**Background**
A national space agency wants a lunar orbiter: a spacecraft that maps the Moon's surface, minerals and radiation from a polar orbit 100 km up for two years. The maker is a spacecraft workshop that builds single craft. It has no autoclave, and no casting patterns or moulds will be made for a one-off.

**Goals**
- Carry eleven instruments: stereo camera, laser altimeter, hyperspectral camera, mineral mapper, infrared, soft and hard X-ray spectrometers, atom analyser, dose monitor, imaging radar and an impact probe.
- Keep the instruments on the Moon while data goes to Earth. Some detectors must stay cold.
- Release the probe, of at most 35 kg, at 0.4 m/s or more.
- Provide 2.4 km/s of velocity change after launch.
- Supply 750 W at peak on a 42 V bus, and 500 W through 45 minutes of shadow.
- Keep pointing with any one flight computer, or any one actuator used for normal pointing, dead.

**Constraints**
- Volume: one craft a year, with a ground stand that holds it by its launch ring.
- Mass: at most 600 kg dry and 1,450 kg loaded.
- Stowed size: inside a 3.2 m circle about the launch axis, at most 3.3 m above the separation plane and 0.4 m below it.
- Launcher interface: 937 mm clamp band, with a flange 945.26 mm across and a 15° flank.
- Launch load: 7 g along the axis, plus vibration.
- Propellant is stored at 17 bar.
- Lifting: M12 hoist rings, at three times the loaded weight.
- Ground stations: S band for commands, 8.4 GHz for science data.
- Crews must be able to cut the battery, the drives and the firing circuits from outside. No external plug or service hose may fit the wrong port.

**Design reasoning**

**What the orbit and the launcher ask**

A 100 km orbit takes about 118 minutes. One face looks at the Moon, so the craft turns once an orbit and anything that follows the Sun turns back at 360/118 = 3.1°/min. The Sun also goes round the orbit plane once a year. I keep it on the +x side by turning the craft half round twice a year, which leaves −x in shade for the cold detectors. +y faces the Moon.

**1. Propellant sets the skeleton**

At an exhaust speed of 3.0 km/s and the 600 kg limit, 800 kg of propellant gives 3.0 × ln(1,400/600) = 2.5 km/s. At a 1.65 to 1 mixture, oxidiser and fuel take equal volumes, about 690 L in all. Two like tanks of 390 L hold it with gas space.

The tanks stand one above the other in a central cylinder, 920 mm across, that runs straight down to the launch ring. Two tanks side by side would need 1.72 m, more than the 1.39 m between the walls. Four 195 L spheres would each be 720 mm across, and two abreast need 1.44 m, which is too wide as well.

The cylinder is 3 mm rolled aluminium. Carbon would save mass, but the shop has no autoclave to cure it in. At 7 g and 1,450 kg it carries 100 kN. Across the two lower hatches that is 100,000/7,680 mm² = 13 MPa.

**2. Tanks and gas**

The domes are spun titanium, 2.5 mm thick: 1.7 × 431/(2 × 2.5) = 147 MPa, about half of grade 2's yield. A cylinder sees twice a sphere's stress, so the belt is 5 mm. Vanes and a wet screen keep liquid at the outlet in free fall.

A 54 L helium bottle at 310 bar holds 54 × 310/1.15 = about 14,500 bar·L, with 1.15 for helium's compressibility. Expulsion needs about 12,000, and 1,100 stay behind the regulator. The bottle is 360 mm across, so it stands out through a window in the front wall. One neck is nutted to its shelf; the other slides as the bottle swells.

**3. An engine that leans**

The open wing pulls the dry centre of mass an estimated 133 mm toward +x; with full tanks it is 133 × 503/1,300 = 51 mm. A straight 440 N engine would make up to 59 N m. Four 22 N thrusters on the wing's side, 0.36 m from that centre of mass, give 4 × 22 × cos 12° × 0.36 m = 31 N m, so they would lose. Two slanted shims therefore cant the engine 6.5° toward the wing. The thrust then passes near the middle of that travel and leaves an estimated 30 N m at most, with full tanks, where the thrusters opposite the wing give 4 × 22 × cos 12° × 0.62 m = 53 N m. The shims are faced to the centre of mass in the mass budget, since the engine goes in before the finished craft can be weighed.

The eight thrusters are canted 12°, so each also gives 22 × sin 12° × 0.635 = 2.9 N m about the vertical.

**4. One wing**

Cells on a side wall would have about 2.2 m² and give some 460 W. A second wing would stand in the cold detectors' view. One 1.8 × 2.15 m panel, with about 3.5 m² of cells, gives 750 W at 42 V.

The panel opens to a 30° cant from the drive axis. Output then follows the cosine of the Sun's height over the orbit plane less 30°: full at 30°, 87% at 0° and 60°, half at 90°.

Ten 36 Ah cells make 1,332 Wh. The shadow takes 375 Wh, or 28%. At 4.1 V a cell they reach 41 V, inside the 42 V bus.

**5. Axes and hinges**

| Axis | Needs | Has |
|---|---|---|
| Wing drive | slewing: about 18 kg m² × 0.175 rad/s in 1 s = 3 N m; in a burn, dry and without the probe: 25 kg × 440 N/470 kg × 0.5 m = 12 N m | 24 N m |
| Dish azimuth, elevation | well below the wing's | 24 N m each |
| X-ray door, on the ground | about 0.1 N m | 0.25 N m |

One actuator serves three places: a stepper of 0.42 N m, a 100:1 strain-wave reducer with a crossed-roller output bearing, an encoder and slip rings. The motor could give 42 N m before losses, so the reducer sets the rating.

The yoke, panel and boom share one hinge type. Its 2 mm spring is wound 210° when folded and gives 0.87 N m. After the panel's 150° swing 0.25 N m is left. A pawl then latches the lug and a switch reports it.

**6. Pointing and talking**

Four wheels are tilted 35° so that their axes form a pyramid, and any three suffice. Each steel rim stores about 13 N m s at 4,300 rpm. Turning with the orbit takes about 0.5 N m s.

A fixed dish would turn the instruments off the Moon, so a 700 mm dish swings out on a boom with two axes. Its beam is 70 × 35.7/700 = 3.6° wide and the Earth spans 1.9°, so one aim covers every station.

**7. A cold side and a clean release**

The −x wall is set back 185 mm, and its instruments look along +y through one aperture plate. The mapper's cooler stands on phenolic posts with separate screws at each end, so no metal bridges them.

The probe sits on a ball lock. Several separation nuts could fire unevenly and tip it; here one pin frees a ring, which turns 20° and lets six balls out together. Three captive spring pushers give 3 × 1.3 J, so 35 kg leaves at √(2 × 3.9/35) = 0.47 m/s.

**8. Walls that come off**

Decks and walls are 25 mm panels with 0.5 mm aluminium skins on foam. Floating nuts take the wall screws, and dowels bring each wall back to its place. Foam insulates, so aluminium plugs carry heat across it, at about 0.7 K/W each.

**Bought parts and harness**

Bought: thrust chambers, valves, helium bottle, reducers, motors, bearings, cells, radios, detectors, separation nuts and the pin puller. The panel's 18 A crosses four slip rings each way, 4.5 A on rings rated 5 A. Looms cross the yoke and panel hinges along their axes, where they only twist; at the boom they bow. Either computer reaches every driver.

**Making one craft**

- Panel skins, cores, brackets and cases: laser cut, and folded where needed; bend radii are at least the sheet's thickness.
- Cylinder, drum and tank belts: rolled and seam welded.
- Deck rings: rolled in halves, whose gaps take up the cylinder's real girth.
- Tank domes, dish and wheel covers: spun, so they are round and open.
- Launch ring: rolled, then milled all over for the clamp band.
- Hinges, trays and battery frame: milled, with pocket corners a cutter can reach.
- Hubs, housings and flywheels: turned, then drilled, with grooves and spokes milled.
- Propellant lines: titanium tube, bent or sawn, butt welded by an orbital head; at the tanks, the engine and the thrusters they are welded into sockets.

**Assembly and service**

1. Clamp the launch ring to the stand; bond on the cylinder.
2. Lower in the engine with its deck, then the oxidiser tank.
3. Fit the floor, valves, webs, helium bottle, thrusters and lines.
4. Add the drum and fuel tank, weld the fuel line at its hatches, then add the roof and round deck.
5. Close the equipped walls; fit instruments and blankets.
6. Fit the lock and probe, then the boom and dish, and last the wing.

For service, take off what stands over a wall, such as the wing, then peel the blanket and unscrew the wall.

**Check against the brief**

- Eleven instruments: met. Detector temperatures: to be tested.
- Instruments on the Moon while sending: partly met. In line with the boom the dish stops at about 45°, so it can lose the Earth in part of an orbit. The recorders must hold the science through that gap, so that the craft never turns to send it; their capacity and the sending time left in each orbit have to be worked out before the craft is built.
- Velocity change: met by calculation, 2.5 km/s at the dry limit and 3.0 × ln(1,303/503) = 2.9 km/s at the budgeted mass.
- Mass: met by budget, 503 kg dry and about 1,300 kg loaded; to be weighed.
- Stowed size: met. The dish reaches 1.46 m from the axis, the probe's blanket 2.98 m up, the nozzle 0.34 m down.
- Launcher ring and ground stand: met. The flange is 945.26 mm across, and the stand's clamps bear on its 15° flank.
- Launch load: to be tested. The cylinder's axial stress is low, but its buckling, the rest of the load path and vibration are open, and must be worked out before the test.
- 17 bar: met in dome and belt by calculation at the nominal wall; the domes' thinning in spinning and the girth welds, at an estimated 180 MPa, to be tested.
- 750 W: met only with the battery's help. The shunts hold the bus at 41 V, where the panel's 18 A make 738 W at the best Sun angle. In sunlight the battery must make up the rest of the peak, with at most 750/37 − 9 = 11 A through its 30 A fuse, and the loads must take turns so that it still recharges; the power budget must still show how long a peak may last.
- Shadow: met by the battery. With the Sun in the orbit plane the panel gives 15.7 A for 73 minutes. Recharging 375 Wh takes 8.3 A of it, which leaves only about 270 W at 37 V for the craft in sunlight; the power budget must show whether that is enough.
- One computer or wheel dead: met. Either computer reaches every driver, and any three wheels span all axes.
- Probe speed: met by calculation, 0.47 m/s at 35 kg; to be tested. Its mass isn't shown yet: it needs its own budget, then weighing.
- Radio bands: met, by S-band transponders and the dish's 8.4 GHz feed.
- Lifting: if two of the four fittings carry all, their bonds see 1.2 MPa; to be tested.
- Safing and wrong connections: met. Three plugs under the floor cut the battery, the drives and the orbiter's firing lines; a fourth, on the probe's side, cuts the probe's own. Every external plug has its own thread and key, and the five service valves have five threads.
- Two years' life, including up to 8,900 battery cycles, the boards' radiation hardness and the foam in vacuum: to be tested.

Weak spots that stay open:
- The thrusters may work at an estimated 0.9 duty in a burn with empty tanks and no probe; the final mass budget must confirm it, or the shims' angle must change.
- The two white wall radiators, 1.0 m² in all, shed about 470 W at 40 °C to dark sky, but only some 190 W in full Sun (taking an emissivity of 0.85 and an absorptivity of 0.2). A heat balance must settle whether they have to grow.
- On the ground the open wing loads its drive with 25 kg × 9.81 × 0.5 m = 123 N m, so it needs a rig.
- Only its motor's gearing holds the X-ray door shut at launch; in the vibration test the door has to stay shut, and still open afterwards, or it needs a launch latch.

design.py (build123d, millimetres) builds the pieces and their assembly, and ends with product, the parts list, where each made piece names the folder of its shop programs. Its other words: bodies: what moves as one, the first standing still; joins: how the copies of a body hold; joints: a tree, each at 0 in the pose drawn; stops: copies that meet at the end of a range; couples: gears, screws, belts and cables; followers: pushed along until they touch; springs: their two ends; cables: drawn only; order: each copy with the way it comes from, and how far; show: about six seconds of the product at work; yearly: how many are made in a year; spec: the ratings, loads, sizes and flows of such a product; drives: what moves each axis. Part 1 of 7:

FILE: design.py
"""+x carries the solar wing, -y the dish, +y the radar (it faces the Moon), -x the shaded instruments."""
import functools
import random
from collections import defaultdict
from contextlib import contextmanager, nullcontext
from math import asin, atan2, copysign, cos, degrees, dist, hypot, radians, sin, sqrt, tan

from build123d import *


# ---------------------------------------------------------------- sizes
# Their skins end flush with the core; the polyimide tape that closes their edges isn't drawn
SKIN, CORE = 0.5, 24
PANEL = CORE + 2 * SKIN
INSERT_D, INSERT_WAIST, INSERT_FLANGE, BOND = 17, 11, 8, 0.1
HARD_L, HARD_W, HARD_RING_D = 400, 20, 130  # hard points under the probe and the wing drive
CLEAR = {2.5: 2.9, 3: 3.4, 4: 4.5, 5: 5.5, 6: 6.6, 8: 9}
PITCH = {2.5: 0.45, 3: 0.5, 4: 0.7, 5: 0.8, 6: 1, 8: 1.25, 10: 1.5, 12: 1.75, 14: 1, 16: 1, 20: 1, 24: 1.5, 27: 1.5}
SINK_D = {4: 8.96, 5: 11.2, 6: 13.44}  # ISO 10642 heads

# Bus
HALF, SHADE_X = 720, -535
FLOOR_Z, ROOF_Z, TOP_DECK_Z = 710, 2235, 2845
INSIDE, BAY_Z0, BAY_Z1 = HALF - PANEL, FLOOR_Z + PANEL, ROOF_Z - PANEL
TOP_DECK_R, TOP_Z = 585, TOP_DECK_Z + PANEL
APERTURE_Y, WALL_PLAY, LOOM_D, LEAD_D, WEB_HOLE_D = 500, 0.2, 40, 18, 110
WEB_X, WEB_Y = 200, 418  # four shear webs
CLEAT, CLEAT_T, CLEAT_L, CLEAT_PITCH, CLEAT_HOLE = 35, 5, 360, 260, 20
DOWEL_D, DOWEL_L, PIN_L, CLEAT_PINS, WALL_PIN_X = 5, 20, 10, [(-120, 22), (120, 22)], 65
LIFT_Y, LIFT_W, LIFT_L, LIFT_H = 625, 36, 250, 14  # the lifting fittings' blades lie in the webs
SOCKET_D, SKIN_SOCKETS = 30, [(560, -60 * k) for k in range(4)]  # umbilical, battery, drive and firing plugs under the floor

TUBE_R, TUBE_T, TUBE_Z, SPLICE_Z = 460, 3, 500, 2180
RING_R, RING_H, RING_T, RING_BOLT_R, RING_BOLTS = 500, 60, 8, 484, 12
RING_GAP, RING_PIN_ANGLES, RING_PIN_ZS, TANK_PIN_Z = 1, (45, 135, 225, 315), (-18, -45), -19
HATCH, HATCH_ZS, GAS_PORT_D = (160, 220), (850, 1900), 30
LAUNCH_Z, LAUNCH_R, FLANK = 440, 945.26 / 2, 15  # flange of the 937 clamp-band interface

# Ground adapter
STAND_R, STAND_T, STAND_FOOT, STAND_HEAD, STAND_RIBS, RIB_T = 440, 3, 10, 15, 8, 6
PORT_D, PORT_Z, CLAMP_R = 85, 208, 486

# Propulsion: two tanks of 390 L at 17 bar, a helium bottle, one 440 N engine, eight 22 N thrusters
TANK_R, TANK_T, BELT_T, TANK_BELT, TANK_ZS, TANK_BOLT_R = 430, 2.5, 5, 100, (1242, 2316), 446
POLE_R, BOSS_H, PIPE_D, PIPE_BEND, LINE_D, LINE_BEND = 30, 26, 9.53, 25, 6.35, 16
FITTING, STUB, STUB_TOP, LINK_H = 15, 35, 110, 75  # legs of the 6.35 fittings; reach and heights of the valves' weld stubs
RISER_R, HELIUM_Y, SERVICE_Y, MAIN_CLIP_XS, RISER_CLIP_ZS, WALL_CLIP_ZS = 485, -525, -590, (-335, -160, 160, 335), (1080, 1380, 1680), (1770, 2130, 2480)
JOINT_Y, TEE_L, TEE_Z, LINE_Y, PIPE_CLAMP_ZS = 385, 40, 790, 477, (1070, 1400, 1720)
BOTTLE_R, BOTTLE_END, BOTTLE_NECK, BOTTLE_AT, BOTTLE_GROWTH = 180, 345, 22, (0, -650, 1790), 2
ENGINE_THROAT, ORIFICES, FILM_ORIFICE, JET_ANGLE = 20, (2, 1.5), 1, 30  # chambers at 7 bar; the orifices meter oxidiser and fuel 1.65 to 1
SPOT_D, SPOT_AT = 5, 8.5  # a spot face square to each jet, so far along it from the foot of its valve's bore
THRUSTER_THROAT, THRUSTER_BORE, THRUSTER_BARREL, CANT = 5, 20, 44, 12
ENGINE_Z, ENGINE_DECK_T, ENGINE_BOLT_R, VALVE_Y, VALVE_H = 580, 6, 62, 30, 50
ENGINE_CANT, SHIM_T, FEED_Z, ENGINE_LATCH_Y = 6.5, 10, 672, 125  # the thrust leans toward the open wing, through the middle of the centre of mass's travel
SHIELD_D, SHIELD_BORE, SHIELD_T, SHIELD_DROP = 600, 128, 0.6, 38
POD_XS, POD_Y, POD_DROP, POD_W, POD_L, POD_JOG, THRUSTER_X = (-570, 490), 635, 240, 110, 260, 100, 85

# Rotary actuator, alike in the wing drive and both gimbal axes
DRIVE_FLANGE_D, DRIVE_FLANGE_T, DRIVE_BOLT_R, DRIVE_D, DRIVE_L = 120, 8, 53, 84, 70
REDUCER_D, REDUCER_BOLT_R, OUTPUT_Z, OUTPUT_D, OUTPUT_BOLT_R, INPUT_Z, INPUT_BOLT_R = 64, 37, 20, 54, 20, -35.5, 12.75
STATOR_D, STACK, ROTOR_BORE, COVER_BOLT_R, SLIP_BOLT_R, RATIO = 70, 10, 40, 38.5, 18, 100

# Deployment hinge, alike at the yoke, the panel and the boom
HINGE_H, FORK_T, FORK_W, FORK_MID, FORK_GAP, FORK_HOLES = 50, 8, 64, 11, 50, (20, 41)
PIN_D, LUG, CAM_R, TAIL_R, STOP_D, PRESS_D = 8, 25.8, 16, 35.7, 6, 5.97
COIL_R, COIL_WIRE, COIL_PITCH, COIL_TURNS, COIL_LEG, FIXED_LEG, COIL_WIND = 12, 2, 2.1, 8, 34, 120, 210
SPRING_POST_D, LEG_SIDE = 7, COIL_R + COIL_WIRE / 2
SPRING_PIN = (LEG_SIDE + SPRING_POST_D / 2, 28)
PAWL_AT, PAWL_FACE, PAWL_BACK, PAWL_TIP, PAWL_LIFT = (-35, -25), -32.5, -36.5, -0.5, 9.5
PAWL_SPRING_AT, SWITCH_AT = (-6, -6), (-5, 6)  # y and z in the fork's floor
HUB_T, HOLD_H, HOLD_BOLT_R, TUBE_SIDE, TUBE_WALL, SOCKET_Y = 15, 50, 22, 30, 2, 45

# Wing
WING_Z, WING_W, WING_H, YOKE_SWING, PANEL_SWING = 1475, 1800, 2150, 90, 150
YOKE_X = HALF + HUB_T + HINGE_H
WING_X = YOKE_X + TUBE_SIDE / 2 + HINGE_H
ELBOW_Y, ELBOW_DZ, YOKE_T, SPINE_END, YOKE_HOLD_Y = 875, 155, 8, 620, 500
SPINE_BOND = 0.2  # on each side of the spine; it takes up the scatter of the tube and of its slot
WING_HOLDS = [(y, WING_Z + dz) for y in (-620, 350) for dz in (-612, 612)]
CELL_ROWS, CELL_COLUMNS, CELL_T, SOLAR_SKIN = 22, 8, 0.3, 0.3
SOLAR_CORE = PANEL - 2 * SOLAR_SKIN
HOLD_PLATE, SEAM_W, WING_SENSOR_AT, WING_EYE_D = (60, 90), 30, (-860, 2480), 18

# Dish, boom and gimbal
DISH_D, DISH_F, DISH_T, DISH_HUB_R, DISH_BOLT_R, DISH_OFFSET, DISH_TILT = 700, 245, 1.5, 50, 30, 100, 15
BOOM_X, BOOM_Z, BOOM_SWING, BOOM_BEND, BOOM_HOLD_Z = -35, 1260, 90, 100, 1060
GIMBAL_Y, AZIMUTH_Z, ELEVATION_Z, ELEVATION_SEAT, BRACKET_T, BRACKET_R = -1165, 895, 795, -45, 6, 9
SEAT_T, TONGUE_Y = 12, 75
TIP_HOLD_X, TIP_HOLD_Y, RIM_HOLD_Z = -85, -975, 635  # hold-downs at the boom's tip and at the dish's rim

# Reaction wheels
WHEEL_R, WHEEL_BASE_T, WHEEL_TILT, WHEEL_XY, WHEEL_BOLTS = 143, 14, 35, 475, (70, 65)
FLY_R, FLY_RIM_R, FLY_Z, FLY_H, FLY_WEB, FLY_BOLT_R = 110, 92, 38, 30, 6, 14
HOOD_R, HOOD_H, HOOD_T, HOOD_BOLT_R, SEAL_R, TOWER_BOLT_R = 118, 78, 2, 135, 127.75, 46
HOOD_CROWN, HOOD_RING_T = 400, 5
RAMP_L, RAMP_W, RAMP_T = 300, 180, 4

# Electronics trays and battery
TRAY_L, TRAY_W, TRAY_H, TRAY_WALL, LID_T = 200, 150, 28, 3, 3
TRAY_HOLES, BOARD_L, BOARD_W, BOARD_HOLES, BOARD_Z, BOARD_T, PLUG_X = (92, 67), 160, 140, (72, 45), 9, 1.6, 38
RADIATOR_AT, RADIATOR = (419, 1172), (250, 240)
WALL_RADIATOR, WALL_RADIATOR_ZS = (1120, 450), (1160, 1790)  # behind the wing
CELL, CELLS, BATTERY_HOLES = (27, 148, 95), 10, (172, 60)  # 36 Ah cells
RADIO, RADIO_HOLES, VALVE_HOLES = (220, 150, 90), (120, 60), 32

# Instruments: cases are (across, along the view, high)
CASE_T, CASE_END, CASE_FOOT = 2, 4, 22
MAPPER, CAMERA, XRAY, INFRARED, SMALL, COOLER = (380, 400, 330), (360, 290, 210), (250, 380, 200), (200, 220, 150), (130, 170, 110), (300, 160, 184)
BARREL_L, BARREL_BOLT_R, MAPPER_EYE, CAMERA_EYE = 130, 35, 255, 105
MIRRORS, VIEW = ((78, 125), (-38, 190)), 25  # the fore view's two mirrors: off the axis, ahead of the lens
SCOPE_R, SCOPE_L, SCOPE_T, SCOPE_Z, CRADLE_T, CRADLE_FOOT, LASER_AT = 100, 280, 1.5, 150, 12, 95, (148, 150)
XS_BODY, XS_AXIS, XS_MODULES, XS_LUGS, XS_MOTOR_X, DOOR_SWING = (190, 130, 60), (52, 76), (-58, 0, 58), (-84, 24), 52, 120
RADAR_W, RADAR_H, RADAR_SLANT, RADAR_AT, RADAR_T = 660, 1480, 20, (15, 865, 1475), 2
RADAR_WAVE, RADAR_SLOT, RADAR_PITCH, RADAR_FEED_D = 120, (56, 6), 80, 44  # the wavelength in the core at 2.38 GHz, and the slots under the shield
STAR_TILT, STAR_AT, STAR_DY, BAFFLE_L, STAR_T = 35, (-699, -570, 2387), 60, 110, 4
ATOM, DOSE = (160, 114, 60), (110, 40, 20)

# Impact probe and its ball lock
PROBE, PROBE_H, PROBE_TURN, PROBE_LIFT, PROBE_FLOOR, PROBE_SKIN, POST = 375, 470, 45, 60, 6, 3, 20
LOCK_R, LOCK_BORE_R, LOCK_Z, BALL_D, LOCK_TURN, LOCK_RING_R, LOCK_SLOT_R = 65, 59, 28, 10, 20, 88, 78
LOCK_BOLT_XY, KICK_R, SPIGOT_BOLT_R = 80, 105, 51
AERIAL_AT, UMBILICAL_AT, SPIN_AT = (130, 100), (120, 120), (130, 210)

FILM, TAPE, LOFT, CREASE = 0.5, 20, 14, 80

EDGE_BREAK = 0.4  # on the cut edges that hands meet

AL, AL_SHEET, TITANIUM, STAINLESS = "aluminium 6061-T6", "aluminium 5052-H32", "titanium grade 2", "stainless steel 304"
GOLD, AMBER, PALE, WHITE, DARK = "gold", "#a8821c plastic", "#c4c4a0 paint", "#e4e6dc paint", "black paint"
X, Y, Z = Vector(1, 0, 0), Vector(0, 1, 0), Vector(0, 0, 1)
CUT = Mode.SUBTRACT

# ---------------------------------------------------------------- helpers
pieces = {}


def title(function):
    return function.__name__[5:].replace("_", " ").capitalize()


def made(material, finish, **more):
    """Lists a piece that the shop makes."""
    def enter(function):
        pieces[title(function)] = {"folder": function.__name__[5:], "material": material, "finish": finish, **more}
        return functools.cache(function)
    return enter


def bought(name, material=None, finish=None, grams=None, **more):
    """Lists a piece that is bought."""
    def enter(function):
        pieces[title(function)] = {"bought": name, **({"material": material, "finish": finish, "grams": grams} if material else {}), **more}
        return functools.cache(function)
    return enter


def threads(d, spots, z0, z1, male=False):
    return [{"male": male, "d": d, "pitch": PITCH[d], "from": [x, y, z0], "to": [x, y, z1]} for x, y in spots]


def polar(r, angle):
    return r * cos(radians(angle)), r * sin(radians(angle))


def around(r, count, start=0):
    return [polar(r, start + 360 * k / count) for k in range(count)]


def corners(x, y):
    return [(-x, -y), (x, -y), (x, y), (-x, y)]


def frame(origin, x, z):
    return Location(Plane(origin, x_dir=x, z_dir=z))


def level(z):
    return Plane.XY.offset(z)


def turned(*profile):
    """A solid of revolution about z from corners (radius, z)."""
    with BuildSketch(Plane.XZ) as half:
        Polygon(*profile, align=None)
    revolve(half.sketch, Axis.Z)


def sleeve(outer, inner, z0, z1):
    turned((inner / 2, z0), (outer / 2, z0), (outer / 2, z1), (inner / 2, z1))


def block(x0, x1, y0, y1, z0, z1, r=0, mode=Mode.ADD):
    """A box with its upright edges rounded."""
    with BuildSketch(level(z0)) as plan, Locations(((x0 + x1) / 2, (y0 + y1) / 2)):
        RectangleRounded(x1 - x0, y1 - y0, r) if r else Rectangle(x1 - x0, y1 - y0)
    extrude(plan.sketch, z1 - z0, mode=mode)


def holes(face, spots, d, depth):
    """Holes sunk into a face."""
    with BuildSketch(face) as plan, Locations(*spots):
        Circle(d / 2)
    extrude(plan.sketch, -depth, mode=CUT)


def drilled(face, spots, d, depth):
    """Blind holes that end in the drill's point."""
    holes(face, spots, d, depth)
    with Locations(face.offset(-depth)), Locations(*spots):
        Cone(0, d / 2, 0.3 * d, align=(Align.CENTER, Align.CENTER, Align.MAX), mode=CUT)


def tapped(face, spots, d, depth):
    """Blind threads, with the tap drill three pitches deeper."""
    holes(face, spots, d, depth)
    holes(face, spots, round(d - PITCH[d], 1), depth + 3 * PITCH[d])


def rounded(plan, spots, r):
    """Rounds those corners of the open sketch."""
    for spot in spots:
        fillet(plan.vertices().sort_by_distance((*spot, 0))[0], r)


def strip(line, t, r):
    """The section of a bent sheet in the x-z plane: one face follows line, and the metal lies to its left."""
    points = [Vector(*p) for p in line]
    ways = [(b - a).normalized() for a, b in zip(points, points[1:])]
    lefts = [Z.cross(w) for w in (ways[0], *ways, ways[-1])]
    other = [p + (a + b) * (t / (1 + a.dot(b))) for p, a, b in zip(points, lefts, lefts[1:])]
    with BuildSketch(Plane.XZ) as section:
        Polygon(*points, *other[::-1], align=None)
        for p, q, a, b in zip(points[1:], other[1:], ways, ways[1:]):
            inner, outer = (q, p) if a.cross(b).Z > 0 else (p, q)
            rounded(section, [(inner.X, inner.Y)], r)
            rounded(section, [(outer.X, outer.Y)], r + t)
    return section.sketch


def lathe_part(*profile):
    with BuildPart() as part:
        turned(*profile)
    return part.part


def ring_part(outer, inner, z0, z1):
    with BuildPart() as part:
        sleeve(outer, inner, z0, z1)
    return part.part


def box_part(*box, r=0):
    with BuildPart() as part:
        block(*box, r=r)
    return part.part


def spun_part(mandrel, t):
    points = [Vector(*p) for p in mandrel]
    ways = [(b - a).normalized() for a, b in zip(points, points[1:])]
    outs = [w.cross(Z) for w in (ways[0], *ways, ways[-1])]
    return lathe_part(*points, *[p + (a + b) * (t / (1 + a.dot(b))) for p, a, b in zip(points, outs, outs[1:])][::-1])


def bent_tube(points, r, section, across=X):
    """A section swept along straights and bends."""
    with BuildPart() as part:
        with BuildLine() as path:
            FilletPolyline(*points, radius=r)
        with BuildSketch(Plane(points[0], x_dir=across, z_dir=Vector(points[1]) - Vector(points[0]))):
            add(section)
        sweep(path=path.wire())
    return part.part


def gusset(outline, t, foot, spots):
    """A sheet with that outline (y, z) that stands on x = 0, with its foot folded toward +x."""
    with BuildPart() as part:
        extrude(strip([(0, max(z for _, z in outline)), (0, 0), (foot, 0)], t, t), max(abs(y) for y, _ in outline), both=True)
        with BuildSketch(Plane.YZ):
            Polygon(*outline, align=None)
        extrude(amount=foot, both=True, mode=Mode.INTERSECT)
        holes(level(t), spots, CLEAR[5], t)
    return part.part


# ---------------------------------------------------------------- sandwich panels
FRONT = frame((0, -INSIDE, 0), X, -Y)
BACK = frame((0, HALF, 0), X, -Y)
SUNNY = frame((INSIDE, 0, 0), Y, X)
SHADE = frame((SHADE_X, 0, 0), Y, X)
RADAR = Pos(RADAR_AT) * Rot(0, 0, RADAR_SLANT) * frame((0, 0, 0), -X, Y)
WALL_Z0, WALL_Z1 = BAY_Z0 + WALL_PLAY, BAY_Z1 - WALL_PLAY
ELBOW_ZS = (WING_Z - ELBOW_DZ, WING_Z + ELBOW_DZ)
NOTCH_Y, LUG_REACH = ELBOW_Y - 42, 160
SHELF_Y, SHELF_W, SHELF_H, SHELF_T, SHELF_HOLES = -625, 120, 40, 6, [(-42, 26), (42, 26)]
SHELVES = [Pos(0, SHELF_Y, BOTTLE_AT[2] - BOTTLE_END) * Rot(0, 180, 0), Pos(0, SHELF_Y, BOTTLE_AT[2] + BOTTLE_END + BOTTLE_GROWTH)]
SHELF_SCREWS = [(y - SHELF_Y, (shelf * Pos(0, 0, z)).position.Z) for shelf in SHELVES for y, z in SHELF_HOLES]
LIFT_SPOTS = corners(WEB_X + PANEL / 2, LIFT_Y)
LOOM_ZS, LOOM_Y = (1000, 1330, 1900), 560
UPPER_MAST, LOWER_MAST, SUN_LOOM, STAR_LOOM, INFRARED_LOOM = (610, 610), (120, 620), (610, -605), (-487, -615), (-405, 520)
POD_LOOMS = [(x - copysign(POD_JOG, x), s * POD_Y) for x in POD_XS for s in (-1, 1)]
ROOF_LOOMS, FLOOR_LOOMS = [SUN_LOOM, STAR_LOOM, INFRARED_LOOM, UPPER_MAST], [*POD_LOOMS, LOWER_MAST]
SHADE_LOOMS, BOOM_LOOM, RADAR_LOOM, TOP_LOOM = [(-330, 1250), (-330, 1900)], (-120, BOOM_Z), (100, 1070), (0, 300)
BOOM_HOLD, YOKE_HOLD, TIP_LEAD, RIM_LEAD = (BOOM_X, BOOM_HOLD_Z), (YOKE_HOLD_Y, WING_Z - FORK_MID), (TIP_HOLD_X, AZIMUTH_Z - LUG / 2), (58, -POD_Y)
CABLE_WAYS = {"Floor": {LOOM_D: FLOOR_LOOMS, LEAD_D: [RIM_LEAD]}, "Roof": {LOOM_D: ROOF_LOOMS}, "Top deck": {LOOM_D: [TOP_LOOM]}, "Web": {WEB_HOLE_D: [(LOOM_Y, z) for z in LOOM_ZS], LOOM_D: [(POD_Y, TEE_Z)]},
              "Front wall": {LOOM_D: [BOOM_LOOM], LEAD_D: [BOOM_HOLD, TIP_LEAD]}, "Back wall": {LOOM_D: [RADAR_LOOM]}, "Sunny wall": {LEAD_D: [*WING_HOLDS, YOKE_HOLD]}, "Shade wall": {LOOM_D: SHADE_LOOMS}}
insert_spots, pin_spots = defaultdict(list), defaultdict(list)  # filled as the equipment is laid out


def rectangle(x0, x1, y0, y1):
    return [(x0, y0), (x1, y0), (x1, y1), (x0, y1)]


def about(at, x, y):
    return at[0] - x, at[0] + x, at[1] - y, at[1] + y


def layer(panel, t, outline, rounds=(), windows=()):
    """A skin or core: an outline or radius, with round openings (spots, d), windows, cable ways and the pockets of its inserts and pins."""
    pins = pin_spots[panel], (DOWEL_D if t == SKIN else INSERT_D) + BOND
    with BuildPart() as part:
        with BuildSketch():
            Polygon(*outline, align=None) if isinstance(outline, list) else Circle(outline)
            for spots, d in (*rounds, *[(spots, d) for d, spots in CABLE_WAYS.get(panel, {}).items()], (insert_spots[panel], INSERT_D + BOND), pins):
                if spots:
                    with Locations(*spots):
                        Circle(d / 2, mode=CUT)
            for x0, x1, y0, y1, r in windows:
                with Locations(((x0 + x1) / 2, (y0 + y1) / 2)):
                    RectangleRounded(x1 - x0, y1 - y0, r, mode=CUT) if r else Rectangle(x1 - x0, y1 - y0, mode=CUT)
        extrude(amount=t)
    return part.part


ROOF_OUTLINE = [(-HALF, -HALF), (HALF, -HALF), (HALF, HALF), (SHADE_X, HALF), (SHADE_X, APERTURE_Y), (-HALF, APERTURE_Y)]
TUBE_HOLE, HARD_SPOTS = ([(0, 0)], 2 * TUBE_R + 2), [(0, -LOCK_BOLT_XY), (0, LOCK_BOLT_XY)]


def floor(t):
    return layer("Floor", t, corners(HALF, HALF), [TUBE_HOLE, (SKIN_SOCKETS, SOCKET_D + BOND)])


def roof(t):
    return layer("Roof", t, ROOF_OUTLINE, [TUBE_HOLE], [(*about(at, LIFT_W / 2 + 1, LIFT_W / 2 + 1), 0) for at in LIFT_SPOTS])


def front_wall(t):
    """It runs on past the shaded wall as a sun shield; the helium bottle stands out through its window."""
    return layer("Front wall", t, rectangle(-HALF, HALF, WALL_Z0, WALL_Z1), windows=[(*about(BOTTLE_AT[::2], BOTTLE_R + 5, BOTTLE_END + 5), 150)])


def back_wall(t):
    return layer("Back wall", t, rectangle(SHADE_X, HALF, WALL_Z0, WALL_Z1))


def sunny_wall(t, *rounds):
    return layer("Sunny wall", t, rectangle(WALL_PLAY - INSIDE, INSIDE - WALL_PLAY, WALL_Z0, WALL_Z1), rounds)


def shade_wall(t):
    return layer("Shade wall", t, rectangle(WALL_PLAY - INSIDE, INSIDE - WALL_PLAY, WALL_Z0, WALL_Z1))


def web(t, slots=()):
    y1, notch_y, notch_z = INSIDE - WALL_PLAY, WEB_Y + 50, BAY_Z1 - RING_H - 5
    outline = [(WEB_Y, BAY_Z0), (y1, BAY_Z0), (y1, BAY_Z1), (notch_y, BAY_Z1), (notch_y, notch_z), (WEB_Y, notch_z)]
    return layer("Web", t, outline, [(SHELF_SCREWS, INSERT_D + BOND)], slots)


def solar(t, slots=()):
    """Notched for each hinge, and below it for the hinge pin's way in."""
    notches = [notch for z in ELBOW_ZS for notch in ((NOTCH_Y, WING_W, z - 52, z + 52, 0), (ELBOW_Y - 10, WING_W, z - 115, z, 0))]
    return layer("Solar", t, rectangle(-WING_W / 2, WING_W / 2, WING_Z - WING_H / 2, WING_Z + WING_H / 2), [([WING_SENSOR_AT], WING_EYE_D + BOND)], [*notches, *slots])


def radar(t):
    return layer("Radar", t, corners(RADAR_W / 2, RADAR_H / 2), [([(0, 0)], RADAR_FEED_D + BOND)])


@made(AL, "aluminium")
def make_floor_skin():
    return floor(SKIN)


@made("foam", AMBER)
def make_floor_core():
    return floor(CORE)


@made(AL, "aluminium")
def make_roof_skin():
    return roof(SKIN)


@made("foam", AMBER)
def make_roof_core():
    return roof(CORE)


@made(AL, "aluminium")
def make_top_deck_skin():
    return layer("Top deck", SKIN, TOP_DECK_R, [(LOCK_BOLTS, CLEAR[5])])


@made("foam", AMBER)
def make_top_deck_core():
    return layer("Top deck", CORE, TOP_DECK_R, windows=[(*about(at, (HARD_L + BOND) / 2, (HARD_W + BOND) / 2), 0) for at in HARD_SPOTS])


@made(AL, "aluminium")
def make_hard_bar():
    """Bonded between the round deck's skins; two of them spread the probe's launch loads into the core."""
    with BuildPart() as part:
        block(-HARD_L / 2, HARD_L / 2, -HARD_W / 2, HARD_W / 2, 0, CORE)
        holes(level(CORE), [(-LOCK_BOLT_XY, 0), (LOCK_BOLT_XY, 0)], 5, CORE)
    return part.part


@made(AL, "aluminium")
def make_front_wall_skin():
    return front_wall(SKIN)


@made("foam", AMBER)
def make_front_wall_core():
    return front_wall(CORE)


@made(AL, "aluminium")
def make_back_wall_skin():
    return back_wall(SKIN)


@made("foam", AMBER)
def make_back_wall_core():
    return back_wall(CORE)


@made(AL, "aluminium")
def make_sunny_wall_skin():
    return sunny_wall(SKIN, ([(0, WING_Z)], DRIVE_D + 2), ([(y, WING_Z + z) for y, z in DRIVE_BOLTS], CLEAR[5]))


@made("foam", AMBER)
def make_sunny_wall_core():
    return sunny_wall(CORE, ([(0, WING_Z)], HARD_RING_D + BOND))


@made(AL, "aluminium")
def make_hard_ring():
    """Bonded between the sunny wall's skins; it closes the core round the wing drive, and takes its screws."""
    with BuildPart() as part:
        sleeve(HARD_RING_D, DRIVE_D + 2, 0, CORE)
        holes(level(CORE), DRIVE_BOLTS, 5, CORE)
    return part.part


@made(AL, "aluminium")
def make_shade_wall_skin():
    return shade_wall(SKIN)


@made("foam", AMBER)
def make_shade_wall_core():
    return shade_wall(CORE)


@made(AL, "aluminium")
def make_web_skin():
    return web(SKIN)


@made("foam", AMBER)
def make_web_core():
    return web(CORE, [(*about((LIFT_Y, BAY_Z1), LIFT_W / 2 + BOND, LIFT_L + BOND), 0)])


@made(AL, DARK)
def make_solar_skin():
    return solar(SOLAR_SKIN)


@made("foam", "black plastic")
def make_solar_core():
    """It bears the skins all over, and shuts in no air; the hinges' lugs lie in its two slots."""
    return solar(SOLAR_CORE, [(ELBOW_Y - LUG_REACH - BOND, WING_W, z + FORK_MID - (LUG + BOND) / 2, z + FORK_MID + (LUG + BOND) / 2, 0) for z in ELBOW_ZS])


@made(AL, "#8f9a94 paint")
def make_radar_skin():
    return radar(SKIN)


@made("foam", "#8f9a94 plastic")
def make_radar_core():
    return radar(CORE)


@made(AL, "#8f9a94 paint")
def make_radar_face():
    """A radial-line slot array: the wave runs out from the feed between the skins, and rings of slots a wavelength apart let it out, polarised as it is fed."""
    slots = [Rot(0, 0, 360 * k / count) * Pos(r, 0) for r in range(RADAR_WAVE, RADAR_H // 2, RADAR_WAVE) for count in [4 * round(radians(90) * r / RADAR_PITCH)] for k in range(count)]
    with BuildPart() as part:
        with BuildSketch():
            Rectangle(RADAR_W, RADAR_H)
            with Locations(*[at for at in slots if abs(at.position.X) < RADAR_W / 2 - RADAR_SLOT[0] and abs(at.position.Y) < RADAR_H / 2 - RADAR_SLOT[0]]):
                SlotOverall(*RADAR_SLOT, rotation=90, mode=CUT)
        extrude(amount=SKIN)
    return part.part


RADAR_PORTS, RADAR_PORT_Z = [(-15, 0), (15, 0)], -22


@bought("four-probe radial feed 2.4 GHz with its hybrids, two polarisations on two TNC ports of 50 ohm", "brass and PTFE", "brass", 150)
def make_radar_feed():
    """Fed in quadrature it sends one circular hand; each port then hears its own linear part of the echo."""
    with BuildPart() as part:
        turned((0, -10), (30, -10), (30, 0), (RADAR_FEED_D / 2, 0), (RADAR_FEED_D / 2, 2), (0, 2))
        for spots, d, z in ((around(16, 4, 45), 4, 16), (RADAR_PORTS, 12, RADAR_PORT_Z)):
            with BuildSketch(), Locations(*spots):
                Circle(d / 2)
            extrude(amount=z)
    return part.part


@made(AL, DARK)
def make_radar_clip():
    """Bonded on the antenna's edge; it earths the shield."""
    return box_part(-15, 15, -PANEL / 2, PANEL / 2, 0, 3, r=3)


def spool(*bore):
    """An insert. The potting that fills its waist and keys its flanges to the core and both skins isn't drawn."""
    r, waist = INSERT_D / 2, INSERT_WAIST / 2
    return lathe_part((r - 0.3, -PANEL), (r, 0.3 - PANEL), (r, INSERT_FLANGE - PANEL), (waist, INSERT_FLANGE - PANEL), (waist, -INSERT_FLANGE), (r, -INSERT_FLANGE), (r, 0), *bore)


@made(AL, "aluminium")
def make_tapped_insert():
    return spool((2.5, 0), (2.5, -PANEL))


@made(AL, "aluminium")
def make_through_insert():
    """Takes a countersunk M6 screw flush, so that the blanket lies flat over it."""
    bore, sink = CLEAR[6] / 2, SINK_D[6] / 2
    return spool((sink, 0), (bore, bore - sink), (bore, -PANEL))


@made(AL, "aluminium")
def make_dowel_bush():
    """Potted over a cleat's dowel once the wall is aligned, so that the wall goes back to the same place."""
    return ring_part(INSERT_D, DOWEL_D + BOND, -PANEL, 0)


@made(AL, "aluminium")
def make_heat_plug():
    """Carries a box's heat across the core to a radiator, at 0.7 K/W."""
    return ring_part(INSERT_D, 0, -PANEL, 0)


def plain_pin(length):
    r = DOWEL_D / 2
    return lathe_part((0, 0), (r - 0.5, 0), (r, 0.5), (r, length - 0.5), (r - 0.5, length), (0, length))


@bought("ISO2338 5x10")
def make_locating_pin():
    return plain_pin(PIN_L)


@bought("ISO2338 5x20")
def make_wall_dowel():
    return plain_pin(DOWEL_L)


@bought("bonded floating anchor nut M6, self-locking, 0.75 float", "stainless steel", "steel", 5, threads=threads(6, [(0, 0)], 0, 8))
def make_anchor_nut():
    with BuildPart() as part:
        block(-14, 14, -7, 7, 0, 2, r=3)
        sleeve(11, 0, 2, 8)
        holes(level(8), [(0, 0)], 6, 8)
    return part.part


def liner(d):
    return ring_part(d - BOND, d - 3, -PANEL, 0)


@bought("nylon edge liner for an 18 mm hole, 25 mm panel", "nylon", "white plastic", 2)
def make_lead_liner():
    return liner(LEAD_D)


@bought("nylon edge liner for a 40 mm hole, 25 mm panel", "nylon", "white plastic", 5)
def make_loom_liner():
    return liner(LOOM_D)


@bought("nylon edge liner for a 110 mm hole, 25 mm panel", "nylon", "white plastic", 14)
def make_web_liner():
    return liner(WEB_HOLE_D)


CLEAT_NUTS = [(s * CLEAT_PITCH / 2, 0) for s in (-1, 1)]


@made(AL, "aluminium")
def make_cleat():
    """Pinned to the cut skin that it is bonded on; floating nuts behind it take the wall's screws."""
    with BuildPart() as part:
        block(-CLEAT_L / 2, CLEAT_L / 2, 0, CLEAT, 0, CLEAT)
        block(-CLEAT_L / 2, CLEAT_L / 2, CLEAT_T, CLEAT, CLEAT_T, CLEAT, mode=CUT)
        holes(Plane.XZ, [(x, CLEAT_HOLE) for x, _ in CLEAT_NUTS], 7.5, CLEAT_T)
        holes(Plane.XZ, [(WALL_PIN_X, CLEAT_HOLE)], DOWEL_D + BOND, CLEAT_T)
        holes(level(CLEAT_T), CLEAT_PINS, DOWEL_D + BOND, CLEAT_T)
    return part.part


SHOE_L = 1380
SHOE = [(WEB_X, WEB_Y + 35), (WEB_X - 3, WEB_Y + 35), (WEB_X - 3, 419.7), *[polar(TUBE_R + 3.1, a) for a in (66.5, 68, 69.5)],
        *[polar(TUBE_R + BOND, a) for a in (69.5, 68, 66.5, 65)], (WEB_X, sqrt((TUBE_R + BOND) ** 2 - WEB_X ** 2))]


@made("aluminium 6063-T6", "aluminium")
def make_web_shoe():
    """Bonded to the cylinder and to a web."""
    with BuildPart() as part:
        with BuildSketch():
            Polygon(*SHOE, align=None)
        extrude(amount=SHOE_L / 2, both=True)
    return part.part


# ---------------------------------------------------------------- central cylinder and ground adapter
def radial(r, angle, z):
    """A plane that looks outward, with its x upward."""
    return Plane((*polar(r, angle), z), x_dir=Z, z_dir=(*polar(1, angle), 0))


def shell(r, t, h, ports=(), hatches=()):
    """A rolled cylinder with its seam on -x; ports are (angle, z, d), hatches (angle, z)."""
    with BuildPart() as part:
        sleeve(2 * r, 2 * (r - t), 0, h)
        for angle, z, d in ports:
            holes(radial(r + 1, angle, z), [(0, 0)], d, 0.2 * r)
        for angle, z in hatches:
            with BuildSketch(radial(r + 1, angle, z)) as opening:
                SlotOverall(*HATCH[::-1])
            extrude(opening.sketch, -0.2 * r, mode=CUT)
    return part.part


def pin_holes(z0, z1):
    """The holes that give the rings their height and their angle."""
    zs = [z + dz for z in (FLOOR_Z, BAY_Z1, TOP_DECK_Z) for dz in RING_PIN_ZS] + [z + TANK_PIN_Z for z in (ENGINE_Z, *TANK_ZS)]
    return [(angle, z - z0, DOWEL_D + BOND) for angle in RING_PIN_ANGLES for z in zs if z0 < z < z1]


@made(AL_SHEET, DARK)
def make_thrust_tube():
    """The feed lines are welded just inside its three hatches, which then let the looms in; helium comes in by the two ports."""
    ports = [(270 + s * GAS_PORT_ANGLE, GAS_Z - TUBE_Z, GAS_PORT_D) for s in (-1, 1)]
    hatches = [(90, HATCH_ZS[0] - TUBE_Z), (270, HATCH_ZS[0] - TUBE_Z), (90, HATCH_ZS[1] - TUBE_Z)]
    return shell(TUBE_R, TUBE_T, SPLICE_Z - TUBE_Z, ports + pin_holes(TUBE_Z, SPLICE_Z), hatches)


@made(AL_SHEET, DARK)
def make_drum():
    return shell(TUBE_R, TUBE_T, TOP_DECK_Z - SPLICE_Z, [(270, 600, 70), *pin_holes(SPLICE_Z, TOP_DECK_Z)])


def hoop(section, arc=360, spots=(), d=0, pins=()):
    """A section (radius, z) rolled to a ring, with holes through its flange above or below z = 0; pins are (angle, z)."""
    with BuildPart() as part:
        with BuildSketch(Plane.XZ):
            Polygon(*section, align=None)
        revolve(axis=Axis.Z, revolution_arc=arc)
        if spots:
            holes(level(RING_T), spots, d, 2 * RING_T)
        for angle, z in pins:
            holes(radial(TUBE_R + 5, angle, z), [(0, 0)], DOWEL_D + BOND, 15)
    return part.part


SEAT_R, NECK_R, LAUNCH_BORE_R, LAUNCH_LIP_R, LAUNCH_H = TUBE_R - TUBE_T - BOND, TUBE_R + 1, 452, 438, 100
LAUNCH_RING = [(LAUNCH_LIP_R, 0), (LAUNCH_R, 0), (LAUNCH_R, 5), (NECK_R, 5 + (LAUNCH_R - NECK_R) * tan(radians(FLANK))), (NECK_R, TUBE_Z - LAUNCH_Z), (SEAT_R, TUBE_Z - LAUNCH_Z),
               (SEAT_R, LAUNCH_H - 1), (SEAT_R - 1, LAUNCH_H), (LAUNCH_BORE_R, LAUNCH_H), (LAUNCH_BORE_R, RING_T), (LAUNCH_LIP_R, RING_T)]
DECK_RING = [(TUBE_R + BOND, -RING_H), (TUBE_R + 4, -RING_H), (TUBE_R + 4, -RING_T), (RING_R, -RING_T), (RING_R, 0), (TUBE_R + BOND, 0)]
BELT_R, TANK_WAY = TANK_R + (TANK_T + BELT_T) / 2, TANK_R + 9
TANK_RING = [(TANK_WAY, -RING_T), (SEAT_R - 4, -RING_T), (SEAT_R - 4, -30), (SEAT_R, -30), (SEAT_R, 0), (TANK_WAY, 0)]
DECK_BOLTS, TANK_BOLTS, TANK_RING_GAP = around(RING_BOLT_R, RING_BOLTS, 15), around(TANK_BOLT_R, 8, 22.5), 6
SEPARATION_SPOTS, SEPARATION_LEADS, SEPARATION_D = around((LAUNCH_LIP_R + LAUNCH_BORE_R) / 2, 2), around(415, 2), 8


@made(AL, "aluminium")
def make_launch_ring():
    """Machined all over after rolling; its spigot is cut to suit the cylinder's measured girth."""
    return hoop(LAUNCH_RING, spots=SEPARATION_SPOTS, d=SEPARATION_D + BOND)


def plunger_switch(t):
    """For a plate of that thickness. What the plate stands on holds its plunger in, which is drawn as one with it."""
    r = SEPARATION_D / 2
    return lathe_part((0, 0), (2, 0), (2, 1), (r, 1), (r, t), (6, t), (6, 32), (0, 32))


@bought("sealed plunger separation switch, two poles, 8 mm barrel", "stainless steel", "steel", 25)
def make_separation_switch():
    return plunger_switch(RING_T)


@made(AL, "aluminium")
def make_deck_ring():
    """Half a ring: two close on the cylinder, and the gaps between them take up its girth."""
    pins = [(angle - RING_GAP / 2, z) for angle in RING_PIN_ANGLES[:2] for z in RING_PIN_ZS]
    return hoop(DECK_RING, 180 - RING_GAP, around(RING_BOLT_R, RING_BOLTS, 15 - RING_GAP / 2)[:RING_BOLTS // 2], 6, pins)


@made(AL, "aluminium")
def make_tank_ring():
    """Open by a few degrees: it goes down the cylinder sprung 10 mm small, and opens onto it whatever its girth."""
    pins = [(angle - TANK_RING_GAP / 2, TANK_PIN_Z) for angle in RING_PIN_ANGLES]
    return hoop(TANK_RING, 360 - TANK_RING_GAP, around(TANK_BOLT_R, 8, 22.5 - TANK_RING_GAP / 2), 5, pins)


STAND_H = LAUNCH_Z - STAND_FOOT - STAND_HEAD
RIB_STEP = 360 / STAND_RIBS


@made(AL_SHEET, PALE, inside=DARK)
def make_adapter_shell():
    return shell(STAND_R, STAND_T, STAND_H, [(side + s * RIB_STEP / 2, PORT_Z - STAND_FOOT, PORT_D) for side in (90, 270) for s in (-1, 1)])


@made(AL_SHEET, "#2a302a paint")
def make_adapter_foot():
    with BuildPart() as part:
        sleeve(940, 800, 0, STAND_FOOT)
        holes(level(STAND_FOOT), around(418, STAND_RIBS, RIB_STEP / 2), 13, STAND_FOOT)
    return part.part


@made(AL_SHEET, PALE)
def make_adapter_head():
    with BuildPart() as part:
        sleeve(1030, 850, -STAND_HEAD, 0)
        holes(Plane.XY, around(CLAMP_R, STAND_RIBS, RIB_STEP / 2), 8, STAND_HEAD)
    return part.part


@made(AL_SHEET, PALE)
def make_adapter_rib():
    with BuildPart() as part:
        with BuildSketch():
            Polygon((0, 0), (22, 0), (68, STAND_H), (0, STAND_H), align=None)
        extrude(amount=RIB_T)
    return part.part


TOE_R, CLAMP_H, CLAMP_W = NECK_R + 2, 20, 20
CLAMP = [(TOE_R, 5 + (LAUNCH_R - TOE_R) * tan(radians(FLANK))), (LAUNCH_R + 2, 5 - 2 * tan(radians(FLANK))), (500, 4.5), (500, 0), (510, 0), (510, CLAMP_H), (TOE_R, CLAMP_H)]


@made(AL, PALE)
def make_ring_clamp():
    """Its toe bears on the launch ring's 15 degree flank."""
    with BuildPart() as part:
        with BuildSketch(Plane.XZ):
            Polygon(*CLAMP, align=None)
        extrude(amount=CLAMP_W / 2, both=True)
        holes(level(CLAMP_H), [(CLAMP_R, 0)], CLEAR[8], CLAMP_H)
    return part.part


@made(TITANIUM, "titanium")
def make_lifting_fitting():
    """Its blade is bonded between a web's skins, and its head stands through the roof for an M12 swivel hoist ring; the rings are off, as for flight."""
    w, blade, top = LIFT_W / 2, (CORE - BOND) / 2, PANEL + LIFT_H
    with BuildPart() as part:
        block(-w, w, -w, w, 0, top)
        block(-blade, blade, -w, w, -LIFT_L, 0)
        tapped(level(top), [(0, 0)], 12, 26)
    return part.part


# ---------------------------------------------------------------- propulsion
def dome(r, steps):
    """A hemisphere's mandrel from the flat at its pole to a short straight at its equator."""
    first = degrees(asin((POLE_R + 12) / r))
    arc = [polar(r, first - 90 + (90 - first) * k / steps) for k in range(steps + 1)]
    return [(POLE_R, arc[0][1]), *arc, (r, DOME_LIP)]


DOME_LIP = 10
TANK_DOME = dome(TANK_R, 22)
TANK_POLE = TANK_BELT / 2 - TANK_DOME[0][1] + TANK_T


@made(TITANIUM, "titanium")
def make_tank_dome():
    return spun_part(TANK_DOME, TANK_T)


VANES, VANE_W, VANE_T = 4, 40, 1


@made(TITANIUM, "titanium")
def make_tank_vane():
    """Stands on a dome's wall: in free fall the liquid clings in its corners and creeps to the trap."""
    edge, reach, belt = TANK_DOME[3:-1], TANK_BELT / 2 - 0.5, BELT_R - BELT_T - BOND
    with BuildPart() as part:
        with BuildSketch(Plane.XZ):
            Polygon(*edge, (belt, DOME_LIP / 2), (belt, reach), (TANK_R - VANE_W, reach), *[(r * (1 - VANE_W / TANK_R), z * (1 - VANE_W / TANK_R)) for r, z in edge[::-1]], align=None)
        extrude(amount=VANE_T / 2, both=True)
    return part.part


@bought("propellant trap of 30 micron titanium twill screen, 1.3 L", "titanium", "titanium", 250)
def make_tank_trap():
    """Its wet screen keeps gas from the outlet."""
    return lathe_part((32, 0), (40, 0), (108, 70), (0, 70), (0, 68), (102, 68))


@bought("polyimide foil heater 28 V 12 W with thermostat and thermal fuse, 28 x 455", "polyimide", AMBER, 20)
def make_tank_heater():
    r = BELT_R + 0.02
    return hoop(rectangle(r, r + 0.3, 10, 38), 60)


@made(TITANIUM, "titanium")
def make_tank_belt():
    """Twice the domes' wall, for twice their stress, and centred on theirs. The girth welds are built up and dressed to a taper of 1 in 4, which isn't drawn."""
    return shell(BELT_R, BELT_T, TANK_BELT - 2 * DOME_LIP)


TANK_FLANGE_T = 5


@made(TITANIUM, "titanium")
def make_tank_flange():
    with BuildPart() as part:
        sleeve(2 * SEAT_R - 2, 2 * (BELT_R + BOND), 0, TANK_FLANGE_T)
        holes(level(TANK_FLANGE_T), TANK_BOLTS, CLEAR[5], TANK_FLANGE_T)
        block(TANK_BOLT_R - 6, TUBE_R + 10, -28, 28, 0, TANK_FLANGE_T, r=5, mode=CUT)  # a helium line and the looms pass here
    return part.part


SOCKET = 10


@made(TITANIUM, "titanium")
def make_tank_boss():
    """Welded on the lower pole; the outlet pipe is welded into its socket."""
    bore = (PIPE_D + 0.07) / 2
    return lathe_part((4, -2), (POLE_R - BOND, -2), (POLE_R - BOND, 0), (POLE_R + 6, 0), (POLE_R + 6, 4), (12, 4), (12, BOSS_H - 1), (11, BOSS_H), (bore, BOSS_H), (bore, BOSS_H - SOCKET), (4, BOSS_H - SOCKET))


GAS_BOSS_R, GAS_PORT_Z = 14, 14

@made(TITANIUM, "titanium")
def make_gas_boss():
    """Welded on the upper pole; the helium line is welded into the socket in its side."""
    with BuildPart() as part:
        turned((0, -2), (POLE_R - BOND, -2), (POLE_R - BOND, 0), (POLE_R + 6, 0), (POLE_R + 6, 4), (GAS_BOSS_R, 4), (GAS_BOSS_R, 23), (GAS_BOSS_R - 1, 24), (0, 24))
        holes(level(-2).reverse(), [(0, 0)], 5, GAS_PORT_Z + 6)
        drilled(radial(GAS_BOSS_R, 90, GAS_PORT_Z), [(0, 0)], LINE_D + 0.05, SOCKET - 2)
        holes(radial(GAS_BOSS_R, 90, GAS_PORT_Z), [(0, 0)], 4, GAS_BOSS_R)
    return part.part


@bought("carbon-wrapped helium bottle 54 L, 310 bar, boss mounted, M24 x 1.5 neck, weld socket 6.35", "carbon on a titanium liner", "black plastic", 11500,
        threads=threads(24, [(0, 0)], -BOTTLE_END, -BOTTLE_END - BOTTLE_NECK, True))
def make_helium_bottle():
    with BuildPart() as part:
        with BuildSketch(Plane.XZ):
            SlotOverall(2 * BOTTLE_END - 4, 2 * BOTTLE_R, rotation=90)
            Rectangle(72, 2 * BOTTLE_END)
            Rectangle(24, 2 * (BOTTLE_END + BOTTLE_NECK))
            split(bisect_by=Plane.YZ)
        revolve(axis=Axis.Z)
        holes(level(-BOTTLE_END - BOTTLE_NECK).reverse(), [(0, 0)], LINE_D + 0.05, SOCKET)
    return part.part


@bought("ISO4035 M24x1.5")
def make_bottle_nut():
    with BuildPart() as part:
        with BuildSketch():
            RegularPolygon(18, 6, major_radius=False)
            Circle(12, mode=CUT)
        extrude(amount=12)
    return part.part


@made(AL, "aluminium")
def make_bottle_shelf():
    """A deep tray between the front webs. The lower neck is nutted to one; the upper slides in the other as the bottle swells."""
    with BuildPart() as part:
        block(-WEB_X, WEB_X, -SHELF_W / 2, SHELF_W / 2, 0, SHELF_H)
        block(SHELF_T - WEB_X, WEB_X - SHELF_T, 4 - SHELF_W / 2, SHELF_W / 2 - 4, SHELF_T, SHELF_H, r=8.5, mode=CUT)
        holes(level(SHELF_T), [(0, BOTTLE_AT[1] - SHELF_Y)], 24.2, SHELF_T)
        holes(Plane.YZ.offset(WEB_X), SHELF_HOLES, CLEAR[5], 2 * WEB_X)
    return part.part


# The tanks and the engine get their pipes on the bench; these end at a hatch, where an orbital head butt-welds the lines to them
PIPE_WALL, PIPE_RISE, OUTLET_LIFT = 0.9, SOCKET + 12 + PIPE_BEND, 135
FEED_H = (FEED_Z - ENGINE_Z) / cos(radians(ENGINE_CANT)) + SHIM_T
ENGINE = Pos(0, 0, FEED_Z) * Rot(0, ENGINE_CANT, 0) * Pos(0, 0, -FEED_H)  # it leans about the line of its two feed pipes
OUTLET_ZS = [z - TANK_POLE - BOSS_H + SOCKET for z in TANK_ZS]
OUTLET_PIPE = [(0, 0, 0), (0, 0, -PIPE_RISE), (0, 200, -PIPE_RISE), (0, 330, OUTLET_LIFT), (0, JOINT_Y, OUTLET_LIFT)]
ENGINE_ELBOW = [(0, VALVE_Y, 12 + VALVE_H - SOCKET), (0, VALVE_Y, FEED_H), (0, ENGINE_LATCH_Y - STUB, FEED_H)]
ENGINE_PIPE = [(0, ENGINE_LATCH_Y + STUB, FEED_Z), (0, 240, FEED_Z), (0, 330, TEE_Z), (0, JOINT_Y, TEE_Z)]
OXIDISER_LINE, FUEL_LINE = ([(0, JOINT_Y, z + OUTLET_LIFT), (0, LINE_Y, z + OUTLET_LIFT), (0, LINE_Y, TEE_Z), (0, JOINT_Y + TEE_L, TEE_Z)] for z in OUTLET_ZS)


def pipe(points, d=PIPE_D, bend=PIPE_BEND):
    with BuildSketch() as section:
        Circle(d / 2)
        Circle(d / 2 - PIPE_WALL, mode=CUT)
    return bent_tube(points, bend, section.sketch, None)


@made(TITANIUM, "titanium")
def make_fuel_line():
    return pipe(FUEL_LINE)


@made(TITANIUM, "titanium")
def make_oxidiser_line():
    return pipe(OXIDISER_LINE)


@made(TITANIUM, "titanium")
def make_outlet_pipe():
    return pipe(OUTLET_PIPE)


@made(TITANIUM, "titanium")
def make_engine_elbow():
    return pipe(ENGINE_ELBOW)


@made(TITANIUM, "titanium")
def make_engine_pipe():
    return pipe(ENGINE_PIPE)


@bought("butt-weld tee, 9.53 run and 6.35 branch", "titanium", "titanium", 8)
def make_pipe_tee():
    """Its branch, along x, feeds the thrusters."""
    with BuildPart() as part:
        sleeve(PIPE_D, 0, 0, TEE_L)
        with BuildSketch(Plane.YZ), Locations((0, TEE_L / 2)):
            Circle(LINE_D / 2)
        extrude(amount=TEE_L / 2)
        holes(level(TEE_L), [(0, 0)], PIPE_D - 2 * PIPE_WALL, TEE_L)
        holes(Plane.YZ.offset(TEE_L / 2), [(0, TEE_L / 2)], LINE_D - 2 * PIPE_WALL, TEE_L / 2)
    return part.part


SADDLE_W, SADDLE_T, SADDLE_SCREWS, CAP_H, CAP_GAP = 60, 32, [(-14, 0), (14, 0)], 10, 0.3


@made("phenolic laminate", "brown plastic")
def make_pipe_saddle():
    """Bonded on the cylinder; the fuel line lies on z = 0."""
    with BuildPart() as part:
        with BuildSketch(Plane.XZ):
            Polygon(*rectangle(-SADDLE_W / 2, SADDLE_W / 2, TUBE_R - LINE_Y - 2, 0), align=None)
            Circle(PIPE_D / 2, mode=CUT)
            with Locations((0, -LINE_Y)):
                Circle(TUBE_R + BOND / 2, mode=CUT)
        extrude(amount=SADDLE_T / 2, both=True)
        tapped(Plane.XY, SADDLE_SCREWS, 5, 12)
    return part.part


@made("phenolic laminate", "brown plastic")
def make_pipe_cap():
    with BuildPart() as part:
        with BuildSketch(Plane.XZ):
            Polygon(*rectangle(-SADDLE_W / 2, SADDLE_W / 2, CAP_GAP, CAP_H), align=None)
            Circle(PIPE_D / 2, mode=CUT)
        extrude(amount=SADDLE_T / 2, both=True)
        holes(level(CAP_H), SADDLE_SCREWS, CLEAR[5], CAP_H)
    return part.part


ENGINE_BOLTS, ENGINE_VALVES, VALVE_FEET = around(ENGINE_BOLT_R, 6), [(0, -VALVE_Y), (0, VALVE_Y)], [(-VALVE_HOLES, 0), (VALVE_HOLES, 0)]
SHIELD_SCREWS = [*around(160, 6), *around(270, 6)]


@made(AL, "aluminium")
def make_engine_deck():
    """The engine's holes are wide enough for its leaning screws."""
    top, shift = level(ENGINE_DECK_T), (ENGINE_Z + ENGINE_DECK_T / 2 - FEED_Z) * tan(radians(ENGINE_CANT))
    with BuildPart() as part:
        sleeve(2 * SEAT_R - 2, 0, 0, ENGINE_DECK_T)
        holes(top, around(285, 6, 30), 230, ENGINE_DECK_T)
        holes(top, [(shift, 0)], 104, ENGINE_DECK_T)
        holes(top, [(x + shift, y) for x, y in ENGINE_BOLTS], CLEAR[6], ENGINE_DECK_T)
        holes(top, TANK_BOLTS, CLEAR[5], ENGINE_DECK_T)
        holes(top, corners(VALVE_HOLES, ENGINE_LATCH_Y), 5, ENGINE_DECK_T)
        holes(top, SHIELD_SCREWS, 4, ENGINE_DECK_T)
        holes(top, SEPARATION_LEADS, 10, ENGINE_DECK_T)
    return part.part


@made(AL, "aluminium")
def make_engine_shim():
    with BuildPart() as part:
        sleeve(144, 100, 0, 2 * SHIM_T)
        holes(level(2 * SHIM_T), ENGINE_BOLTS, CLEAR[5], 2 * SHIM_T)
        split(bisect_by=Plane(Pos(0, 0, SHIM_T) * Rot(0, -ENGINE_CANT, 0)), keep=Keep.BOTTOM)
    return part.part


@made(TITANIUM, "titanium")
def make_heat_shield():
    """Half of the polished disc that keeps the chamber's glow off the deck and its blanket."""
    with BuildPart() as part:
        sleeve(SHIELD_D, SHIELD_BORE, -SHIELD_T, 0)
        holes(Plane.XY, SHIELD_SCREWS, CLEAR[4], SHIELD_T)
        split(bisect_by=Plane.YZ.offset(0.5))
    return part.part


@made(TITANIUM, "titanium")
def make_shield_spacer():
    return ring_part(LINE_D, LINE_D - 2 * PIPE_WALL, -SHIELD_DROP, 0)


ISOLATOR_T = 6
CHAMBER_Z = -ISOLATOR_T - 10


@made("phenolic laminate", "brown plastic")
def make_engine_isolator():
    """Keeps the engine's heat out of its deck."""
    with BuildPart() as part:
        sleeve(144, 100, -ISOLATOR_T, 0)
        holes(Plane.XY, ENGINE_BOLTS, CLEAR[5], ISOLATOR_T)
    return part.part


@made(TITANIUM, "titanium")
def make_injector():
    """A third of the fuel runs round its groove and down the chamber's wall as a cooling film."""
    groove, face = CHAMBER_Z - 3.5, CHAMBER_Z - 14
    with BuildPart() as part:
        turned((0, face), (39.9, face), (39.9, groove - 1.5), (37, groove - 1.5), (37, groove + 1.5), (39.9, groove + 1.5), (39.9, CHAMBER_Z), (72, CHAMBER_Z), (72, -ISOLATOR_T),
               (49.9, -ISOLATOR_T), (49.9, 11), (49, 12), (0, 12))
        holes(level(12), ENGINE_VALVES, 10, 12.5)
        drilled(level(12), ENGINE_VALVES, 8.5, 12 - groove + 1.5)
        for s, d in zip((-1, 1), ORIFICES):
            jet = Plane(Pos(0, s * VALVE_Y, groove - 1.5) * Rot(-s * JET_ANGLE, 0, 0))
            holes(jet.offset(-SPOT_AT), [(0, 0)], SPOT_D, SPOT_D)
            holes(jet.offset(2), [(0, 0)], d, 15)
        holes(radial(37, 90, groove), [(0, 0)], FILM_ORIFICE, 5)
        holes(level(-ISOLATOR_T), ENGINE_BOLTS, 5, 10)
    return part.part


THROAT_Z, NOZZLE_R, NOZZLE_T = -130, 26, 1
BELL = [(NOZZLE_R - 1, 0), *[(NOZZLE_R + 3 + polar(4, a)[0], 4 + polar(4, a)[1]) for a in (-90, -70, -50, -30)], *[(NOZZLE_R + 4 + 118 * (1 - (1 - k / 15) ** 2), 26 * k) for k in range(1, 13)]]


# The walls that are cooled by radiation alone run at up to 1,400 C; each chamber is welded to its cool titanium injector by electron beam
NIOBIUM = "niobium alloy C-103 with R512E silicide coat", "dark grey steel"


@bought("radiation-cooled thrust chamber 440 N, silicide-coated niobium C-103, bare weld lands", *NIOBIUM, 870)
def make_chamber():
    r = ENGINE_THROAT / 2
    return lathe_part((40, 0), (42, 0), (42, -70), (21, -97), (21, -108), (NOZZLE_R + 3, THROAT_Z + 2), (NOZZLE_R + 3, THROAT_Z), (NOZZLE_R - 1, THROAT_Z),
                      (r, -104), (r, -96.9), (12.5, -96), (40, -68))


@bought("bell nozzle extension for a 440 N chamber, silicide-coated niobium C-103, bare weld land", *NIOBIUM, 1840)
def make_nozzle():
    return spun_part(BELL, NOZZLE_T)


@bought("propellant solenoid valve 28 V 0.5 A, sealed M10 outlet, weld socket 9.53", "titanium", "titanium", 180, threads=threads(10, [(0, 0)], 0, -10, True))
def make_propellant_valve():
    return lathe_part((1.5, -10), (5, -10), (5, 0), (16, 0), (16, 36), (9, 36), (9, VALVE_H), (4.8, VALVE_H), (4.8, VALVE_H - SOCKET), (1.5, VALVE_H - SOCKET))


THRUSTER_BOLTS, POD_T, THRUSTER_TOP, INLET_Y, INLET_Z = around(31, 3, 90), 3, 12, 9, 50
BARRIER_L, THRUSTER_L = 22, 95
THRUSTER = "bipropellant thruster 22 N with valve 28 V 0.5 A, 2 W heater and thermostat, and coated niobium chamber; inlets 6.35"


@bought(THRUSTER, "titanium", "titanium", 330, threads=threads(4, THRUSTER_BOLTS, 0, 6))
def make_thruster_valve():
    """Its flange is on z = 0; the film-cooling injector and the chamber are at the far end of a heat barrier tube."""
    r = THRUSTER_BORE / 2
    with BuildPart() as part:
        turned((0, -BARRIER_L - 3), (r - 0.05, -BARRIER_L - 3), (r - 0.05, -BARRIER_L), (r + 2, -BARRIER_L), (r + 2, 4 - BARRIER_L), (6, 4 - BARRIER_L), (6, 0), (38, 0), (38, 6), (18, 6), (18, INLET_Z), (0, INLET_Z))
        holes(level(INLET_Z), [(0, -INLET_Y), (0, INLET_Y)], LINE_D + 0.05, SOCKET)
        holes(level(6), THRUSTER_BOLTS, 4, 6)
    return part.part


@made("phenolic laminate", "brown plastic")
def make_thruster_isolator():
    with BuildPart() as part:
        sleeve(76, 50, 0, THRUSTER_TOP)
        holes(level(THRUSTER_TOP), THRUSTER_BOLTS, CLEAR[4], THRUSTER_TOP)
    return part.part
